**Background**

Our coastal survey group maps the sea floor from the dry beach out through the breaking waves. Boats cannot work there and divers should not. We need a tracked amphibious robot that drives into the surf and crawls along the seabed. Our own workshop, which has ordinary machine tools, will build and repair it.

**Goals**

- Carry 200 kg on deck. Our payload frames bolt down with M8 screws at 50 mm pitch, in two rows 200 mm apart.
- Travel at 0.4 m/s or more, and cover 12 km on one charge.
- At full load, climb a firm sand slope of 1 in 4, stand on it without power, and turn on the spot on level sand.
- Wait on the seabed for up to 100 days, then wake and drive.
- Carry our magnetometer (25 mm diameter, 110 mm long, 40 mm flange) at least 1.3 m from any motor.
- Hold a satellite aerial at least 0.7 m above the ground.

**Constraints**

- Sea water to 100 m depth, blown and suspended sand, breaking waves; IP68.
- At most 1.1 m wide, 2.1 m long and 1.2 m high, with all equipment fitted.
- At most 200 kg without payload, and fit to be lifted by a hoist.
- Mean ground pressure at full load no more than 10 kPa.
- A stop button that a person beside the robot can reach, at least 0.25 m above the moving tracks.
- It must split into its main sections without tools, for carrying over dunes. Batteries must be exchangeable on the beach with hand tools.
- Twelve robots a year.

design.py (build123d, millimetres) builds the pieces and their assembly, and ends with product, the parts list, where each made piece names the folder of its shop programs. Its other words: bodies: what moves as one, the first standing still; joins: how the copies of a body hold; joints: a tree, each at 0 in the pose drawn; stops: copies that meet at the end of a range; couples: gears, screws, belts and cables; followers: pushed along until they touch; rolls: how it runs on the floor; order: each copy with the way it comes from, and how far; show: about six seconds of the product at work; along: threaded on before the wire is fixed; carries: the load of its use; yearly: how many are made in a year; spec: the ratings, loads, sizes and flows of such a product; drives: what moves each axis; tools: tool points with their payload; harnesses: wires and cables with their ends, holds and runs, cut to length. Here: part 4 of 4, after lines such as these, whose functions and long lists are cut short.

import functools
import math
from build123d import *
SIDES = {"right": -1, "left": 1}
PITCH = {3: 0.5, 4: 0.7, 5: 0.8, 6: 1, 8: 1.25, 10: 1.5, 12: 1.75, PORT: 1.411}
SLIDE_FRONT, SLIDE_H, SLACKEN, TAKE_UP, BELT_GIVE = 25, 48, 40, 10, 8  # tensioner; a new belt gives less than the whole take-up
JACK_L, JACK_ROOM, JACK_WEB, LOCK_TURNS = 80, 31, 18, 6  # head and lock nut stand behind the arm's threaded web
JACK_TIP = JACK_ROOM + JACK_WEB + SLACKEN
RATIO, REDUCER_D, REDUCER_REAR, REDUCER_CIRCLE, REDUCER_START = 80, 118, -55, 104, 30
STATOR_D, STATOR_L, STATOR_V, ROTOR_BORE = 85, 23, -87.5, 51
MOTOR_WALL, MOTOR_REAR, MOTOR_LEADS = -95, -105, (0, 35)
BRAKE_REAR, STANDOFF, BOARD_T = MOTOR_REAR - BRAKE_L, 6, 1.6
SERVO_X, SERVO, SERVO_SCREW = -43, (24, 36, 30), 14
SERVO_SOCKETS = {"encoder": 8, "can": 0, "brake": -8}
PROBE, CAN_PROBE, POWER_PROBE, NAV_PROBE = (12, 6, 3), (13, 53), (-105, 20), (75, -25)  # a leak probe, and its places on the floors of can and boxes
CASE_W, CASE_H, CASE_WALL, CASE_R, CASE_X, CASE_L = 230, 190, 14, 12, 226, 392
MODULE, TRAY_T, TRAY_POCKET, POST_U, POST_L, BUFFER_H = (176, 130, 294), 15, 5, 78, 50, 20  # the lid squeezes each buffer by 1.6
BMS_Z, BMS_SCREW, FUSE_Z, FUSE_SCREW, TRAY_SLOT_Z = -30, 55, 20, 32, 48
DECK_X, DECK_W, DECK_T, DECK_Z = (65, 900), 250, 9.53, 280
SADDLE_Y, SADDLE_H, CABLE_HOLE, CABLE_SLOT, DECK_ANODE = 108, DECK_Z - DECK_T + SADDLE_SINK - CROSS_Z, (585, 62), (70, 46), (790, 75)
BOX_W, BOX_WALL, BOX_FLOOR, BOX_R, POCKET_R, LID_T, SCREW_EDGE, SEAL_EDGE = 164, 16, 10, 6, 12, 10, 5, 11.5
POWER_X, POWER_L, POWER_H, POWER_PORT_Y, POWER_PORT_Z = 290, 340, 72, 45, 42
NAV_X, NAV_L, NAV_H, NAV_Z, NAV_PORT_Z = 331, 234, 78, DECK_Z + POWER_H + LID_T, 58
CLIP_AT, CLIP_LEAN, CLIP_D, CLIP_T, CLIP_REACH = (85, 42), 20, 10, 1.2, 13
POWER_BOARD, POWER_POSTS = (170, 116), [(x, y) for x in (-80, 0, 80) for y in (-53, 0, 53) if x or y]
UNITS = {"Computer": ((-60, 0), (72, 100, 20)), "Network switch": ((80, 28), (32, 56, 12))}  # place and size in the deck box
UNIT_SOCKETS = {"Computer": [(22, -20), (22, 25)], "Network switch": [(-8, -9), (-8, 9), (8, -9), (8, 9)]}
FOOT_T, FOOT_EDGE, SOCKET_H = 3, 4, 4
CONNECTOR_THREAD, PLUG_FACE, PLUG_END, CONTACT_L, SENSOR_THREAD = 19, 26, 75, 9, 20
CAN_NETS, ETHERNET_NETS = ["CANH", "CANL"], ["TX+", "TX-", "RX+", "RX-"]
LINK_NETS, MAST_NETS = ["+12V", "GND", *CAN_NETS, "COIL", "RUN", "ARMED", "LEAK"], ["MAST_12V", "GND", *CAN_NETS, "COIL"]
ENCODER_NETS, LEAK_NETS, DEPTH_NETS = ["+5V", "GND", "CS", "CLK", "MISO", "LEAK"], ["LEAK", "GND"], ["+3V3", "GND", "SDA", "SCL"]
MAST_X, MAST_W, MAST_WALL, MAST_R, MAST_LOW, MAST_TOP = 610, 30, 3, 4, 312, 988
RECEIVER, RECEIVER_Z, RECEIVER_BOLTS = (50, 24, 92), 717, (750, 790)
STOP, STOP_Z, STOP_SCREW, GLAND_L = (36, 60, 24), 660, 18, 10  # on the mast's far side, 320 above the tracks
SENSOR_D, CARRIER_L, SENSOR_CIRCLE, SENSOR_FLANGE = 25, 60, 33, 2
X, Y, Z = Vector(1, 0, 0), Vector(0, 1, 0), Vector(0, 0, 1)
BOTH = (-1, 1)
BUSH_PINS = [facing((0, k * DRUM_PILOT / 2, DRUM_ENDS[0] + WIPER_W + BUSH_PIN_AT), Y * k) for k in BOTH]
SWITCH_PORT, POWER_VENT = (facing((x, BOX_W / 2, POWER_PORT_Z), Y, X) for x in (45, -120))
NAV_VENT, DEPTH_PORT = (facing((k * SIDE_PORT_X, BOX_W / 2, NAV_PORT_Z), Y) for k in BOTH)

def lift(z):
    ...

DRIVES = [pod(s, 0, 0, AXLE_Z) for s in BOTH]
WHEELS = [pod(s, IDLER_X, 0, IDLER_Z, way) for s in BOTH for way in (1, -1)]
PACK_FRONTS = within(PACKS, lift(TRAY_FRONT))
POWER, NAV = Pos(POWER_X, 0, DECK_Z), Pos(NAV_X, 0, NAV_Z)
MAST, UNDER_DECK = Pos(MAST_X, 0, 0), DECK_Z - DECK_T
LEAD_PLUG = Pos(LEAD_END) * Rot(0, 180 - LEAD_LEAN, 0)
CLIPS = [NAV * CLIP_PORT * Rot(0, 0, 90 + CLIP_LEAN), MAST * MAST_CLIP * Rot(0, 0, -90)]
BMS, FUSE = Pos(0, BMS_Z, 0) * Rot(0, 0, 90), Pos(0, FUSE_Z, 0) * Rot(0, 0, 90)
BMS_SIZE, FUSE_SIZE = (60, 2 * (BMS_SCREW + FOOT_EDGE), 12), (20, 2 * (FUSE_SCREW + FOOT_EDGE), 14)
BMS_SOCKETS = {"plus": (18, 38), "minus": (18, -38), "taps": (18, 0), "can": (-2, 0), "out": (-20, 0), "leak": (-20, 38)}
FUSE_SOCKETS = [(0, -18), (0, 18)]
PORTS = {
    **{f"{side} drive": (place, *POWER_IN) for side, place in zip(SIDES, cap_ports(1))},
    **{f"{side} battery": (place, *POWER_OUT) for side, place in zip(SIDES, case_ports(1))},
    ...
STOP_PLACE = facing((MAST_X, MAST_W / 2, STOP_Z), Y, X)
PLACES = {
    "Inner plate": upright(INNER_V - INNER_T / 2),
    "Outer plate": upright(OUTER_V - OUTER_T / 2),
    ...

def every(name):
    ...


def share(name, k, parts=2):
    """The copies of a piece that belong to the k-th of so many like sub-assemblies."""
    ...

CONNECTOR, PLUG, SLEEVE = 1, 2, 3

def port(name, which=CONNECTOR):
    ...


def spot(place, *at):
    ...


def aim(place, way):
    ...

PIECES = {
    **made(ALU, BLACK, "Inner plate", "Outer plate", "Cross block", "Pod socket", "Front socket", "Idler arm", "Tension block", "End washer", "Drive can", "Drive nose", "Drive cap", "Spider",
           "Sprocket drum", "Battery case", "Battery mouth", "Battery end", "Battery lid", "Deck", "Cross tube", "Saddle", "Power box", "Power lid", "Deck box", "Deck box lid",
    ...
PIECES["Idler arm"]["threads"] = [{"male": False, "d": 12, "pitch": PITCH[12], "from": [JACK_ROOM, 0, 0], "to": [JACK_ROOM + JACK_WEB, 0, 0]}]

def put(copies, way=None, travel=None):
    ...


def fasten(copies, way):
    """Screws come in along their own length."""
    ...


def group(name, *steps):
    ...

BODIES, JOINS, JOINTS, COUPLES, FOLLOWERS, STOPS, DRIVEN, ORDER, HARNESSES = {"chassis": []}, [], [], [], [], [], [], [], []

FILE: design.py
def add_motion(k, side, s):
    """Bodies, joins and joints of one pod."""
    def own(*names):
        return [copy for name in names for copy in share(name, k)]

    def hinge(name, on, place, axis):
        JOINTS.append({"name": name, "type": "hinge", "on": on, "moves": name, "at": list(place.position), "axis": list(axis)})

    def screw(name, on, place, axis, turns, **more):
        JOINTS.append({"name": name, "type": "screw", "on": on, "moves": name, "at": list(place.position), "axis": list(axis), "pitch": PITCH[12], "range": [360 * t for t in turns], **more})

    n, track, rotor, tension = k + 1, f"{side} track", f"{side} rotor", f"{side} tension"
    BODIES[track] = own("Drive shaft", "Shaft bearing inner", "Shaft key", "Reducer carrier", "Sprocket hub", "Spider", "Sprocket drum", "Outer sprocket", "Inner sprocket", "Sprocket bush",
                        "Hub dowel", "Bush pin", "Seal sleeve", "Drum wiper", "Drum breather", "Spider screw", "Tie sleeve", "Tie screw", "Sprocket sleeve", "Sprocket screw") + [f"End washer-{4 + n}", f"End screw-{4 + n}"]
    BODIES[rotor] = own("Rotor shaft", "Motor rotor", "Rotor bearing inner", "Input key", "Brake key", "Brake disc", "Reducer sun", "Encoder magnet")
    BODIES[tension] = own("Tension block", "Rest pad", "Axle set screw", "Idler axle", "Thrust ring") + share("End washer", k, 3) + share("End screw", k, 3)
    hinge(track, "chassis", DRIVES[k], Y)
    hinge(rotor, "chassis", DRIVES[k] * lift(STATOR_V), Y)
    # Drawn back, the idler gives 79 of slack, where the horns need 75 to pass over the frame; the way forward takes up a belt that has stretched
    # The belt holds the rest pads on the jack screws' tips; each lock nut draws its screw onto the flanks that already bear, so locking leaves the tension as set
    JOINTS.append({"name": tension, "type": "slide", "on": "chassis", "moves": tension, "at": list(WHEELS[2 * k].position), "axis": list(X), "range": [-SLACKEN, TAKE_UP]})
    FOLLOWERS.append({"joint": tension, "between": [own("Rest pad")[0], own("Jack screw")[0]], "toward": -1})
    STOPS.extend({"joint": tension, "at": at, "between": [own(name)[0], own("Idler arm")[0]]} for at, name in ((-SLACKEN, "Rest pad"), (TAKE_UP, "Tension block")))
    COUPLES.append({"follows": rotor, "drive": track, "ratio": RATIO, "between": own("Reducer sun", "Reducer carrier"), "unit": True})
    # 2.4 N m x 80 x 0.8 = 154 N m at 17 A, and 225 N m at the controller's 25 A; 2560 rpm / 80 = 32 rpm, which is 0.46 m/s; the brake holds 120 N m
    DRIVEN.append({"joint": track, "by": own("Motor stator", "Motor rotor"), "rated": 154, "peak": 225, "speed": 192, "brake": True})
    # The two jack screws are wound by turns; here the slide rests on the outer one, which leads forward, and the inner one leads back
    turns, unlocked = [way / PITCH[12] for way in (-SLACKEN, TAKE_UP)], {f"{side} {which} lock": 360 * LOCK_TURNS for which in ("outer", "inner")}
    first = {"outer": {f"{side} inner jack": 360 * turns[0]}, "inner": {f"{side} outer jack": 360 * BELT_GIVE / PITCH[12]}}
    for w, which in enumerate(first, 2 * k):
        idler, jack, lock = (f"{side} {which} {name}" for name in ("idler", "jack", "lock"))
        BODIES[idler] = [copy for name in ("Idler wheel", "Idler hub", "Idler bush", "Idler seal", "Idler sleeve", "Idler screw") for copy in share(name, w, 4)]
        BODIES[jack], BODIES[lock] = [f"Jack screw-{w + 1}"], [f"Jack nut-{w + 1}"]
        hinge(idler, tension, PLACES["Idler wheel"][w], Y)
        screw(jack, "chassis", PLACES["Jack screw"][w], X, turns, after={**unlocked, **first[which]}, holds_by=[f"Jack nut-{w + 1}", f"Idler arm-{w + 1}"])
        screw(lock, jack, PLACES["Jack nut"][w], -X, [0, LOCK_TURNS])
        COUPLES.append({"follows": idler, "drive": track, "between": [f"Idler wheel-{w + 1}", f"{which.title()} sprocket-{n}"], "belt": f"Track belt-{n}"})
        JOINS.extend([copy, f"{on}-{w + 1}", "press"] for name, on in (("Idler bush", "Idler hub"), ("Idler seal", "Idler hub"), ("Rest pad", "Tension block")) for copy in share(name, w, 4))
    # Seals, idler bushes and spring pins are sold oversize, and are drawn at the size of their seats
    for name, on, how in (("Shaft bearing inner", "Drive shaft", "press"), ("Shaft seal", "Drive nose", "press"), ("Rotor bearing inner", "Rotor shaft", "press"), ("Reducer pin", "Drive nose", "press"),
                          ("Sprocket bush", "Sprocket drum", "press"), ("Drum wiper", "Sprocket drum", "press"), ("Shaft bearing outer", "Drive nose", "glue"), ("Rotor bearing outer", "Motor housing", "glue"),
                          ("Seal sleeve", "Drive shaft", "glue"), ("Can sleeve", "Drive can", "glue"), ("Motor stator", "Motor housing", "glue"), ("Motor rotor", "Rotor shaft", "glue"),
                          ("Encoder magnet", "Rotor shaft", "glue"), ("Hub dowel", "Sprocket hub", "press"), ("Bush pin", "Sprocket drum", "press"),
                          ("Battery case", "Battery end", "weld"), ("Battery case", "Battery mouth", "weld")):
        JOINS.extend([copy, f"{on}-{n}", how] for copy in own(name))
    JOINS.append([*own("Battery case"), "weld"])


def add_pod_order(k, side, s):
    """One drive, one battery and one pod, each built aside."""
    def own(*names):
        return [copy for name in names for copy in share(name, k)]

    out, keys, rings, trays, rails = Y * s, own("Shaft key"), own("Can O-ring"), own("Cell tray"), own("Top rail")
    bearings = [list(pair) for pair in zip(own("Shaft bearing inner"), own("Shaft bearing outer"))]
    pairs = [(2 * k, out), (2 * k + 1, -out)]  # what stands both outboard and inboard
    ORDER.extend([
        group(f"{side} shaft", put(own("Drive shaft")), put(bearings[0], -out, 50), put(bearings[1], out, 70), put(own("Seal sleeve"), out, 55), put(keys[0], -X, 10), put(keys[1], X, 10)),
        group(f"{side} armature", put(own("Rotor shaft")), put(own("Motor rotor"), out, 60), put(own("Rotor bearing inner", "Rotor bearing outer"), -out, 50), put(own("Input key", "Brake key"), X, 10)),
        group(f"{side} motor", put(own("Motor housing")), put(own("Motor stator"), out, 45), put(f"@{side} armature", out, 90), put(own("Brake body", "Brake disc"), -out, 40),
              fasten(own("Brake screw"), -out), put(own("Encoder magnet", "Encoder standoff"), -out, 15), put(own("Encoder board"), -out, 15), fasten(own("Encoder screw"), -out),
              put(own("Servo drive") + [f"Leak probe-{k + 1}"], -out, 50), fasten(own("Servo screw"), -out)),
        group(f"{side} cap", put(own("Drive cap")), put(rings[1], out, 20), put([port(f"{side} drive"), f"Vent plug-{k + 1}"], -out, 25)),
        group(f"{side} drive", put(own("Drive nose")), put(f"@{side} shaft", -out, 95), *[put(seal, out, 55) for seal in own("Shaft seal")], put(rings[0], -out, 45),
              put(own("Reducer pin"), -out, 20), put(own("Reducer case", "Reducer carrier", "Reducer sun"), -out, 40), put(f"@{side} motor", -out, 30), fasten(own("Reducer screw"), -out), put(own("Drive can"), -out, 180),
              fasten(own("Nose screw"), out), put(own("Can sleeve"), out, 200), put(f"@{side} cap", -out, 30), fasten(own("Cap screw"), -out), put(keys[2], -X, 8), put(keys[3], X, 8)),
        group(f"{side} drum", put(own("Sprocket drum")), put(own("Sprocket bush"), -out, 35), *[put(pin, aim(DRIVES[k] * place, Z), 12) for pin, place in zip(own("Bush pin"), BUSH_PINS)],
              put(own("Drum wiper"), -out, 15), put(own("Inner sprocket"), -out, 30), put(own("Tie sleeve"), -out, 25),
              fasten(own("Tie screw"), -out), put(own("Spider"), out, 20), fasten(own("Spider screw"), out), *[put(plug, X * j, 10) for plug, j in zip(own("Drum breather"), BOTH)]),
        group(f"{side} hub", put(own("Sprocket hub")), put(own("Hub dowel"), out, 40)),
        *[group(f"idler {w + 1}", put(f"Idler hub-{w + 1}"), *[put(copy, way * j, 30) for name in ("Idler bush", "Idler seal") for copy, j in zip(share(name, w, 4), (1, -1))],
                put(f"Idler wheel-{w + 1}", -way, 40), put(share("Idler sleeve", w, 4), -way, 40), put(share("Idler screw", w, 4), -way, 45)) for w, way in pairs],
        *[group(f"slide {w + 1}", put(f"Tension block-{w + 1}"), put(f"Rest pad-{w + 1}", -X, 15)) for w, way in pairs],
        *[group(f"jack {w + 1}", put(f"Jack screw-{w + 1}"), put(f"Jack nut-{w + 1}", X, JACK_L)) for w, way in pairs],
        *[group(f"arm {w + 1}", put(f"Idler arm-{w + 1}"), put(f"@slide {w + 1}", way, 30), put(f"@jack {w + 1}", -X, JACK_TIP + 3)) for w, way in pairs],
        group(f"{side} fork", put(own("Cross block")[1]), *[put(f"@arm {w + 1}", X, 20) for w, way in pairs], fasten(own("Arm screw"), -X), put(own("Idler axle"), out, 165), put(own("Axle set screw"), X, 40),
              *[step for w, way in pairs for step in (put(f"@idler {w + 1}", way, 60), put(f"Thrust ring-{w + 1}", way, 15), put(f"End washer-{w + 1}", way, 15), fasten([f"End screw-{w + 1}"], way))]),
        group(f"{side} cells", put(own("Cell module")), put(trays[1], X, 20), put(own("Post washer", "Battery manager", "Pack fuse"), X, 25), put(own("Tray post"), X, 25),
              put(own("Cell buffer"), X, 15), fasten(own("Tray screw"), X)),
        group(f"{side} lid", put(own("Battery lid")), put(own("Battery O-ring") + [f"Leak probe-{k + 5}"], -X, 15), put(own("Folding grip"), X, 15), fasten(own("Grip screw"), X),
              *[step for w, way in pairs for step in (put(f"Catch plate-{w + 1}", way, 15), fasten(share("Catch screw", w, 4), way))]),
        group(f"{side} battery", put(own("Battery case")[0]), put(own("Battery case")[1], Z * s, 15), put(own("Battery mouth"), X, 15), put(own("Battery end"), -X, 15),
              put(own("Battery handle"), -X, 15), fasten(own("Handle screw"), -X), put(own("Pack anode"), -out, 15), fasten([f"Anode screw-{k + 4}"], -out), put(trays[0], X, CASE_L),
              put(f"@{side} cells", X, CASE_L), put([port(f"{side} battery"), f"Relief valve-{k + 1}"], -out, 25), put(f"@{side} lid", X, 20),
              *[step for w, way in pairs for step in ({"put": [f"Toggle latch-{w + 1}"], "path": [[3, 0, 0], list(way * 20)]}, put(share("Latch screw", w, 4), way, 20))]),
        group(f"{side} cheek", put(own("Outer plate")), put(own("Outer guide"), -out, 20), put(own("Outer guide sleeve"), -out, 25), fasten(own("Outer guide screw"), -out)),
        group(f"{side} pod", put(own("Inner plate")), put([rails[0], *own("Inner skid"), own("Cross block")[0]], out, 20), put(own("Inner guide"), out, 20),
              put(own("Inner rail sleeve", "Inner guide sleeve"), out, 60), fasten(own("Inner rail screw"), out), fasten(own("Inner guide screw"), out), put(own("Bay runner"), out, 20),
              fasten(own("Inner runner screw"), -out), put(f"@{side} fork", out, 200), fasten(own("Inner block screw"), -out),
              put(own("Pod socket", "Front socket") + [f"Anode-{k + 1}"], -out, 20), fasten(own("Socket screw") + [f"Anode screw-{k + 1}"], -out),
              put(f"@{side} drive", -out, 230), fasten(own("Mount screw"), -out), put(f"@{side} hub", out, 40), put(f"@{side} drum", out, 210), put(own("Outer sprocket"), out, 30),
              put(own("Sprocket sleeve"), out, 25), fasten(own("Sprocket screw"), out), put(f"End washer-{k + 5}", out, 15), fasten([f"End screw-{k + 5}"], out),
              put(f"@{side} cheek", out, 40), fasten(own("Outer block screw", "Outer runner screw"), out),
              put([rails[1], *own("Outer skid")], out, 30), put(own("Battery sill"), out, 30), put(own("Outer rail sleeve", "Skid sleeve", "Strap sleeve"), out, 55),
              fasten(own("Outer rail screw"), out), fasten(own("Skid screw"), out),
              {"put": own("Track belt"), "in_place": "wound"},  # the endless belt is worked on from outboard over the slackened idler
              put(f"@{side} battery", out, 300), put(own("Battery strap"), out, 80), fasten(own("Strap foot screw"), out), fasten(own("Strap top screw"), out)),
    ])


for index, (name, sign) in enumerate(SIDES.items()):
    add_motion(index, name, sign)
    add_pod_order(index, name, sign)

JOINS += [[a, b, "glue"] for a, b in (("Pipe neck-1", "Sensor pipe-1"), ("Pipe neck-2", "Sensor pipe-1"), ("Nose pipe-1", "Pipe coupling-1"), ("End cap-1", "Nose pipe-1"),
                                      ("Pipe collar-1", "Sensor pipe-1"), ("Sensor carrier-1", "Nose pipe-1"),
                                      *zip(every("Leak probe"), every("Motor housing") + ["Power box-1", "Deck box-1"] + every("Battery lid")))]
JOINS += [[pin, socket, "snap"] for pin, socket in zip(every("Lock pin"), ("Pod socket-1", "Front socket-1", "Pod socket-2", "Front socket-2"))]  # the pin's balls lock it until its button is pressed
JOINS += [[bracket, tube, "clamp"] for bracket in every("Tube bracket") for tube in ("Sensor pipe-1", "Boom tube-1")]
JOINS += [["Lanyard-1", "Mast-1", "linked"], ["Boom plug-1", "Boom tube-1", "press"]]

ORDER += [
    group("power box", put("Power box-1"), put([port("right drive feed"), port("left drive feed"), port("charge")], -X, 25), put([port("right inlet"), port("left inlet"), port("power link")], X, 25),
          put(["Vent plug-3", "Main switch-1"], Y, 25), put(every("Board standoff")[:len(POWER_POSTS)] + ["Leak probe-3"], Z, POWER_H), put("Power board-1", Z, POWER_H),
          put(every("Board screw")[:len(POWER_POSTS)], Z, POWER_H), put("Power box O-ring-1", Z, 10), put("Power lid-1", Z, 20), fasten(every("Power lid screw"), Z)),
    group("deck box", put("Deck box-1"), put([f"{name}-1" for name in UNITS] + every("Board standoff")[len(POWER_POSTS):] + ["Leak probe-4"], Z, NAV_H), put(every("Unit screw"), Z, NAV_H),
          put("Interface board-1", Z, NAV_H), put(every("Board screw")[len(POWER_POSTS):], Z, NAV_H), put([port("deck link"), port("service")], -X, 25), put([port("payload"), port("mast"), port("buoy")], X, 25),
          put(["Vent plug-4", "Pressure sensor-1"], Y, 25), put("Deck box O-ring-1", Z, 10), put("Deck box lid-1", Z, 20), fasten(every("Deck lid screw"), Z)),
    group("shelf", put("Aerial shelf-1"), put(["Satellite aerial-1", "Strobe-1"], Z, 10), fasten(every("Shelf screw"), -Z)),
    group("eye", put("Tether eye-1"), put(every("Eye back nut"), X, 75)),
    group("mast", put("Mast-1"), put("Camera clamp-1", -Z, 240), put("Thumb screw-1", X, 20), put("Camera-1", -X, 30), fasten(["Camera screw-1"], Z), put("Eye block-1", -X, 20),
          fasten(["Eye block bolt-1"], -X), put("@eye", -X, 70), put(every("Eye nut") + ["Eye block nut-1"], X, 15), put("@shelf", -Y, 20), put("Receiver-1", -Y, 50), fasten(every("Receiver bolt"), -Y),
          put(["Heading unit-1", "Stop switch-1", "Stop button-1"], Y, 40), put(every("Receiver nut"), Y, 15), fasten(every("Stop screw"), -Y),
          put(["Float-1", "Buoy plug-1"], Y, 60), {"put": ["Lanyard-1"], "in_place": "tied"}),  # the buoy plug comes with its cable and hangs on it
    group("probe", put("Nose pipe-1"), put("Sensor carrier-1", -X, 65), put("End cap-1", X, 50), put("Pipe coupling-1", -X, 45), put("Vent plug-5", X, 20), put("Magnetometer-1", -X, 160),
          put(every("Sensor screw"), -X, 60)),
    group("sensor", put("Sensor pipe-1"), put("Pipe collar-1", -X, 115), *[put(f"{name}-{k + 1}", X * way, 30) for name in ("Pipe neck", "Neck O-ring") for k, way in enumerate(BOTH)]),
    group("sensor cap", put("Rear cap-1"), put(port("sensor"), -X, 25)),
    group("bridge", put("Deck-1"), put(every("Deck grommet"), Z, 15), put(every("Saddle")[:4], -Z, 20), put(every("Cross tube"), -Z, 30), put(every("Saddle")[4:], -Z, 20), fasten(every("Saddle bolt"), Z),
          put(every("Saddle washer"), -Z, 15), put(every("Saddle nut"), -Z, 15), put(every("Lifting eye"), Z, 25), put(every("Lifting eye nut"), -Z, 15),
          put("@power box", Z, 20), fasten(every("Power box screw"), -Z), put("@deck box", Z, 20),
          put(every("Deck box screw"), Z, 120), put(["Anode-3", "Boom heel-1", "Tube bracket-1", "Mast foot-1", *every("Portal post")], Z, 20), fasten(["Anode screw-3"], Z),
          fasten(every("Foot screw") + every("Portal foot screw"), -Z), put("Boom tube-1", X, 240), put("Heel sleeve-1", Z, 75), put("Heel washer-1", Z, 15), fasten(["Heel bolt-1"], Z),
          put("Heel nut-1", -Z, 15), put("@sensor", X, 100), put("Tube bracket-2", X, 310), put("Boom plug-1", X, 30), fasten(["Boom screw-1"], -Y),
          put("@sensor cap", -X, 40), put("@probe", X, 45), fasten(every("Neck screw"), Y), put(every("Bracket sleeve"), Z, 150), put(every("Bracket washer")[:4], Z, 25),
          fasten(every("Bracket bolt") + every("Front bracket bolt"), Z), put(every("Bracket washer")[4:], -Z, 25),
          put(every("Bracket nut"), -Z, 25), put("Portal bar-1", Z, 20), fasten(every("Portal top screw"), Z), put("@mast", Z, 150), fasten(every("Mast bolt"), -Y), put(every("Mast nut"), Y, 15)),
    put("@right pod"), put("@bridge", Y, 100), put("@left pod", Y, 100), put(every("Lock pin"), Z, 65),
    put("Cable clip-1", Y, 15), fasten(["Clip screw-1"], Y), put("Cable clip-2", -Y, 15), fasten(["Clip bolt-1"], -Y), put("Clip nut-1", Y, 15),
]
# Each cable plug comes moulded to its cable, with the sleeve captive behind it; here they go in one by one
for name, (place, *pieces) in PORTS.items():
    from_above = [[0, 0, 120]] * (NAV_X < place.position.X < MAST_X and abs(place.position.Y) < BOX_W / 2 and place.position.Z < NAV_Z)  # between power box and mast
    ORDER += [{"put": [copy], "path": [aim(place, Z * travel), *from_above]} for copy, travel in ((port(name, PLUG), 20), (port(name, SLEEVE), 62))]

# ---------------------------------------------------------------- wiring
# Rails
#   51.2 V, 15 A a side: cell module > pack fuse 25 A > battery manager > battery cable > power board J1, J2
#   51.2 V, 14 A a side: power board, fuse 20 A, DC relay K1, K2, soft start of four transistors > J3, J4 > drive cable > servo drive
#   58.4 V, 5 A: charger > charge port > charge lead > J11, fuse 7.5 A and a diode to each battery, so that the port's pins are dead
#   12 V, 1.6 A: either battery > fuse 2 A > main switch > converter on the power board > fuse 2 A > link cable > interface board > standby switch > fused outlets to computer, network switch, mast and magnetometer
#   3.3 V, 0.1 A: interface board > its controller and pressure sensor
# Drivers and inputs
#   motor, 17 A and 25 A peak: servo drive, motor leads;  brake, 24 V 0.4 A: its brake output, brake leads;  absolute encoder, 5 V: its SPI input, encoder lead
#   stop switch: stop cable and link cable, in series with the coils of K1 and K2, the soft starts' gates and the watchdog's transistor; the brakes close when the drives lose their supply
#   leak probes: those of both boxes go to the interface board, that of each can by the encoder lead to its drive's alarm input, that of each battery to its manager's
#   CAN joins computer, interface board, both drives, both batteries, receiver, heading unit and magnetometer; camera and strobe have their own cells; there is no fan

FREE_LENGTHS = {
    "motor leads": [57], "brake leads": [55], "encoder lead": [65], "can probe": [105], "drive supply": [135], "drive bus": [120], "cell plus": [77], "fused plus": [57], "cell minus": [95],
    "cell taps": [90], "pack outlet": [150], "pack bus": [150], "pack probe": [120], "inlet": [95], "inlet bus": [95], "drive feed": [95], "drive feed bus": [100], "battery cable": [220], "drive cable": [265],
    "power link": [95], "main lead": [55], "charge lead": [95], "power box probe": [70], "deck link": [115], "computer lead": [50], "payload lead": [70], "mast lead": [75], "switch supply": [36],
    "deck box probe": [45], "depth lead": [70], "computer network": [150], "service network": [70, 140], "buoy network": [35], "link cable": [505, 265], "payload cable": [96, 550],
    "receiver cable": [125, 100, 135], "stop cable": [135, 135], "heading cable": [30], "buoy cable": [135, 120, 370, 275], "aerial lead": [70], "magnetometer cable": [830],
}
COLOURS = ["red", "black", "yellow", "green", "white", "blue", "orange", "grey"]
FED_CAN = ["+12V", "GND", *CAN_NETS]


def end(on, by, place, at=(0, 0, 0), out=Z, row=Y, **more):
    return {"on": on, "by": by, "at": spot(place, *at), "out": aim(place, out), "row": aim(place, row), **more}


def header(board, ref):
    return {"board": board, "ref": ref, "keyed": "by the lead's length and its label"}


def fitted_inside(plug):
    """Too wide for the port that its wires come through, it is put on them afterwards."""
    return {**plug, "fitted_in_place": True}


def pigtail(name, x=0, y=0, row=Y):
    """The wires that a bulkhead connector comes with."""
    return end(port(name), "lead", PORTS[name][0], (x, y, -CONNECTOR_THREAD), -Z, row)


def moulded(name, y=0):
    return end(port(name, PLUG), "mould", Pos(0, y, 0) * PORTS[name][0], (0, 0, PLUG_END), keyed="by its contact pattern")


def leak_probe(k):
    return end(f"Leak probe-{k + 1}", "lead", PLACES["Leak probe"][k], (0, 0, PROBE[2]), row=X)


def unit(name, k, by):
    at, size = UNITS[name]
    return end(f"{name}-1", by, NAV * Pos(*at, BOX_FLOOR), (*UNIT_SOCKETS[name][k], size[2] + SOCKET_H), keyed="by the lead's length and its label")


def wires(nets, size, amps, colours=COLOURS):
    """Pin to pin; the supply's two wires carry the current."""
    return {"wires": [[net, f"a.{k}", f"b.{k}", f"{size} {colour}", amps if k <= 2 or amps > 5 else 0.05] for k, (net, colour) in enumerate(zip(nets, colours), 1)]}


def cable(kind, d, nets, amps, colours=COLOURS):
    cores = [[net, str(k), str(k), colour, amps if k <= 2 else 0.05] for k, (net, colour) in enumerate(zip(nets, colours), 1)]
    return {"cables": [{"kind": kind, "d": d, "from": "a", "to": "b", **({"cores": cores} if cores else {"amps": amps})}]}


def mast_tie(x, y, z):
    return {"tie": "Mast-1", "at": [MAST_X + x, y, z], "along": list(Z)}


def clip(k, way):
    return {"by": f"Cable clip-{k + 1}", "at": spot(CLIPS[k], -CLIP_REACH, 0, CLIP_D / 2 + CLIP_T), "along": aim(CLIPS[k], way)}


def lead(name, after, a, b, conductors, *way, **more):
    """A harness of one run from a to b, past points and through ties."""
    lengths, holds = iter(FREE_LENGTHS.get(name.removeprefix("right ").removeprefix("left "), [0] * 9)), {}
    via = ["a", next(lengths)]
    for stop in way:
        if isinstance(stop, dict):
            holds[f"t{len(holds) + 1}"] = stop
            via += [f"t{len(holds)}", next(lengths)]
        else:
            via.append(list(stop))
    HARNESSES.append({"name": name.capitalize(), "after": after, "ends": {"a": a, "b": b}, "holds": holds, "runs": [{"via": via + ["b"], **more}], **conductors})


def add_pod_wiring(k, side, s):
    n, can, front, letter = k + 1, DRIVES[k], PACK_FRONTS[k], side[0].upper()
    twisted = wires(CAN_NETS, "AWG26", 0.05, COLOURS[2:])

    def pair(net, size, amps):
        return wires(["GND", f"{net}_{letter}"], size, amps, ["black", "red"])

    def servo(socket, by):
        return end(f"Servo drive-{n}", by, can, (SERVO_X + SERVO_SOCKETS[socket], 0, MOTOR_REAR - SERVO[2] - 2), -Z)

    def servo_side(j, by):
        return end(f"Servo drive-{n}", by, can, (SERVO_X + 5, j * (SERVO[1] / 2 + 1), MOTOR_REAR - 18), Y * j, Z)

    def manager(socket, by):
        return end(f"Battery manager-{n}", by, front * BMS, (*BMS_SOCKETS[socket], BMS_SIZE[2] + SOCKET_H))

    def fuse(j):
        return end(f"Pack fuse-{n}", "ferrule", front * FUSE, (*FUSE_SOCKETS[j], FUSE_SIZE[2] + SOCKET_H))

    def module(x):
        return end(f"Cell module-{n}", "lead", front, (x, TRAY_SLOT_Z, TRAY_POCKET - TRAY_T), row=X)

    # In the drive can
    after = share("Servo screw", k)[-1]
    lead(f"{side} motor leads", after, end(f"Motor stator-{n}", "lead", can, (*MOTOR_LEADS, MOTOR_REAR), -Z, X), fitted_inside(servo_side(1, "MR60")),
         wires("UVW", "AWG16 silicone", 17, ["blue", "yellow", "white"]))
    lead(f"{side} brake leads", after, end(f"Brake body-{n}", "lead", can, (-22, -10, BRAKE_REAR), -Z), servo("brake", "JST PH 2"), wires(["BRAKE+", "BRAKE-"], "AWG24", 0.4), spot(can, -36, -12, -152))
    lead(f"{side} encoder lead", after, header(f"Encoder board-{n}", "J1"), servo("encoder", "JST GH 6"), wires(ENCODER_NETS, "AWG28", 0.05), spot(can, -12, 0, -160))
    lead(f"{side} can probe", after, leak_probe(k), header(f"Encoder board-{n}", "J2"), wires(LEAK_NETS, "AWG28", 0.05))
    after = share("Nose screw", k)[-1]
    lead(f"{side} drive supply", after, pigtail(f"{side} drive", y=3, row=X), servo_side(-1, "XT30"), pair("FEED", "AWG16 silicone", 14), spot(can, 34, -26, -135), spot(can, 0, -44, -125))
    lead(f"{side} drive bus", after, pigtail(f"{side} drive", y=-4, row=X), servo("can", "JST GH 2"), twisted, spot(can, 25, 22, -155), spot(can, -25, 20, -155), cover="twisted")

    # In the battery
    after = share("Tray screw", k)[-1]
    lead(f"{side} cell plus", after, module(22), fuse(0), wires(["CELL+"], "AWG14 silicone", 15))
    lead(f"{side} fused plus", after, fuse(1), manager("plus", "ferrule"), wires(["FUSED+"], "AWG14 silicone", 15))
    lead(f"{side} cell minus", after, module(46), manager("minus", "ferrule"), wires(["CELL-"], "AWG14 silicone", 15, ["black"]))
    lead(f"{side} cell taps", after, module(0), manager("taps", "JST PHD 2x10"), wires([f"TAP{c}" for c in range(17)] + ["NTC1", "NTC2"], "AWG28", 0.05, ["white"] * 19), cover="braid")
    after = port(f"{side} battery")
    lead(f"{side} pack outlet", after, pigtail(f"{side} battery", 3), fitted_inside(manager("out", "XT60")), pair("PACK", "AWG14 silicone", 15), spot(front, -s * 40, 0, 56))
    lead(f"{side} pack bus", after, pigtail(f"{side} battery", -4), manager("can", "JST GH 2"), twisted, spot(front, -s * 58, -5, 40), spot(front, -s * 30, -30, 36), cover="twisted")
    lead(f"{side} pack probe", after, leak_probe(k + 4), manager("leak", "JST PH 2"), wires(LEAK_NETS, "AWG28", 0.05))  # its slack lets the lid be held off while it is plugged

    # In the power box
    after = every("Board screw")[len(POWER_POSTS) - 1]
    for where, ref, conductors in (("inlet", n, pair("PACK", "AWG14 silicone", 15)), ("drive feed", n + 2, pair("FEED", "AWG14 silicone", 14))):
        lead(f"{side} {where}", after, pigtail(f"{side} {where}", 3), fitted_inside(header("Power board-1", f"J{ref}")), conductors)
        lead(f"{side} {where} bus", after, pigtail(f"{side} {where}", -4), header("Power board-1", f"J{ref + 4}"), twisted, cover="twisted")

    # Between pod and deck: no ties, as these two come off with the pod
    cores = ["black 4 mm2", "red 4 mm2", "yellow", "green"]  # the cable is 2 x 4 + 2 x 0.5 mm2; its kind names the thin cores only
    lead(f"{side} battery cable", LAST, moulded(f"{side} battery"), moulded(f"{side} inlet"), cable("4x0.5 PUR subsea cable, black", 11, ["GND", f"PACK_{letter}", *CAN_NETS], 15, cores),
         (CABLE_HOLE[0], s * CABLE_HOLE[1], UNDER_DECK))
    lead(f"{side} drive cable", LAST, moulded(f"{side} drive"), moulded(f"{side} drive feed"), cable("4x0.5 PUR subsea cable, black", 11, ["GND", f"FEED_{letter}", *CAN_NETS], 14, cores),
         (10, s * 22, 190), (-25, s * 35, 265))


LAST = port("sensor", SLEEVE)
for index, (name, sign) in enumerate(SIDES.items()):
    add_pod_wiring(index, name, sign)

# In the power box
OPEN = every("Board screw")[len(POWER_POSTS) - 1]
lead("power link", OPEN, pigtail("power link"), fitted_inside(header("Power board-1", "J9")), wires(LINK_NETS, "AWG22", 1.4))
lead("main lead", OPEN, end("Main switch-1", "lead", POWER * SWITCH_PORT, (0, 0, -CONNECTOR_THREAD), -Z), header("Power board-1", "J10"), wires(["STANDBY", "MAIN"], "AWG22", 0.5, ["red", "orange"]))
lead("charge lead", OPEN, pigtail("charge"), header("Power board-1", "J11"), wires(["GND", "CHARGER"], "AWG18", 5, ["black", "red"]))
lead("power box probe", OPEN, leak_probe(2), header("Power board-1", "J12"), wires(LEAK_NETS, "AWG28", 0.05))

# In the deck box
OPEN, IO = "Pressure sensor-1", "Interface board-1"
ETHERNET = wires(ETHERNET_NETS, "AWG26", 0.05, ["orange", "white", "green", "grey"])
lead("deck link", OPEN, pigtail("deck link"), fitted_inside(header(IO, "J1")), wires(LINK_NETS, "AWG22", 1.4))
lead("computer lead", OPEN, header(IO, "J2"), unit("Computer", 1, "JST PH 4"), wires(["PC_12V", *FED_CAN[1:]], "AWG24", 0.7), cover="twisted")
lead("payload lead", OPEN, header(IO, "J3"), pigtail("payload"), wires(["PAY_12V", *FED_CAN[1:]], "AWG24", 0.1), cover="twisted")
lead("mast lead", OPEN, fitted_inside(header(IO, "J4")), pigtail("mast"), wires(MAST_NETS, "AWG24", 0.4), cover="twisted")
lead("switch supply", OPEN, header(IO, "J5"), unit("Network switch", 0, "JST GH 2"), wires(["NET_12V", "GND"], "AWG26", 0.1))
lead("deck box probe", OPEN, leak_probe(3), header(IO, "J6"), wires(LEAK_NETS, "AWG28", 0.05))
lead("depth lead", OPEN, header(IO, "J7"), end("Pressure sensor-1", "lead", NAV * DEPTH_PORT, (0, 0, -SENSOR_THREAD), -Z), wires(DEPTH_NETS, "AWG28", 0.05))
lead("computer network", OPEN, unit("Computer", 0, "JST GH 4"), unit("Network switch", 2, "JST GH 4"), ETHERNET, spot(NAV, 30, -10, 48), spot(NAV, 75, 6, 46), cover="twisted")
lead("service network", OPEN, pigtail("service"), unit("Network switch", 1, "JST GH 4"), ETHERNET,
     {"by": "tape", "on": "Computer-1", "at": spot(NAV, -45, 5, BOX_FLOOR + UNITS["Computer"][1][2] + 1.3), "along": list(X)}, spot(NAV, 40, 30, 50), cover="twisted")
lead("buoy network", OPEN, pigtail("buoy"), unit("Network switch", 3, "JST GH 4"), ETHERNET, cover="twisted")

# On deck and up the mast; receiver cable and stop cable are moulded into one plug, and the heading unit's cores pass through the stop switch's housing
lead("link cable", LAST, moulded("deck link"), moulded("power link"), cable("8x0.75 PUR subsea cable, blue", 10, LINK_NETS, 1.4),
     (95, -28, 432), (85, 0, 482), (178, 50, 510), (300, 80, 472), clip(0, -Y), (540, 68, 380), (577, 32, 350))
lead("payload cable", LAST, moulded("payload"), moulded("sensor"), cable("4x0.75 PUR subsea cable, blue", 10, FED_CAN, 0.1),
     clip(1, Y), (700, -45, 436), (785, -80, 412), (816, -115, 380), (760, -148, 352), (670, -148, 348), (605, -95, 362), (622, -42, 380))
lead("receiver cable", LAST, moulded("mast", -3.2), end("Receiver-1", "mould", PLACES["Receiver"][0], (0, 0, -GLAND_L), -Z), cable("4x0.25 PUR cable, brown", 5, MAST_NETS[:4], 0.25),
     (570, -12, 428), mast_tie(-8, -18, 485), (MAST_X - 8, -26, 532), mast_tie(-5, -18, 580))
STOP_GLANDS = [end("Stop switch-1", "mould", STOP_PLACE, (0, k * (STOP[1] / 2 + GLAND_L), STOP[2] / 2), Y * k, X) for k in (1, -1)]
lead("stop cable", LAST, moulded("mast", 3.2), STOP_GLANDS[0], cable("5x0.25 PUR cable, black", 5.4, MAST_NETS, 0.15),
     (570, 12, 428), mast_tie(-7, 18.2, 495), (MAST_X - 7, 26.5, 532))
lead("heading cable", LAST, STOP_GLANDS[1], end("Heading unit-1", "mould", PLACES["Heading unit"][0], (0, 0, -GLAND_L), -Z), cable("4x0.25 PUR cable, black", 5, MAST_NETS[:4], 0.05))
lead("buoy cable", LAST, moulded("buoy"), end("Buoy plug-1", "mould", LEAD_PLUG, out=-Z), cable("4x0.25 PUR cable, twisted pairs, black", 8, ETHERNET_NETS, 0.05),
     (585, 34, 424), mast_tie(7, 19.5, 475), (MAST_X + 8, 29, 532), mast_tie(10, 19.5, 585), (MAST_X + 25, 20, 660), (MAST_X + 24, 20, 790), mast_tie(0, 19.5, 940),
     (622, 20, 1005), (660, 20, 1018), (705, 20, 968))
lead("aerial lead", LAST, end("Satellite aerial-1", "mould", PLACES["Satellite aerial"][0], (0, 26, 0), -Z), end("Receiver-1", "mould", PLACES["Receiver"][0], (RECEIVER[0] / 2, 0, 50), X),
     cable("coax RG316", 2.5, [], 0.02))
# The slack lets the nose be held off its neck while the plug goes in
lead("magnetometer cable", "@sensor cap", end("Magnetometer-1", "M8 4", PLACES["Magnetometer"][0], (0, 0, -SENSOR_FLANGE), -Z), pigtail("sensor"), cable("4x0.25 PUR cable, black", 4.5, FED_CAN, 0.1))

product = {
    "name": "Tracked amphibious surf-zone robot",
    "yearly": 12,
    "pieces": PIECES,
    "bodies": BODIES,  # latches, grips, lock pins, switches and camera clamp are worked by hand, and are drawn set, as part of the chassis
    "joins": JOINS,
    "joints": JOINTS,
    "stops": STOPS,
    "couples": COUPLES,
    "followers": FOLLOWERS,
    "drives": DRIVEN,
    # The sprockets roll on their belts, and the belts on the ground; the belts are drawn standing still
    "rolls": {"along": [1, 0, 0], "wheels": [["right track", "Outer sprocket-1"], ["left track", "Outer sprocket-2"]]},
    "tools": [{"on": "Deck-1", "at": [500, 0, DECK_Z], "payload_kg": 200}],
    "carries": [{"on": ["Deck-1"], "newtons": 2000}],
    "harnesses": HARNESSES,
    "order": ORDER,
    "show": [{"move": {"roll": 1200}, "seconds": 3}, {"move": {"roll": 0}, "seconds": 3}],
    "spec": {"grams": 150000, "volts": 51.2, "ip": 68},
}
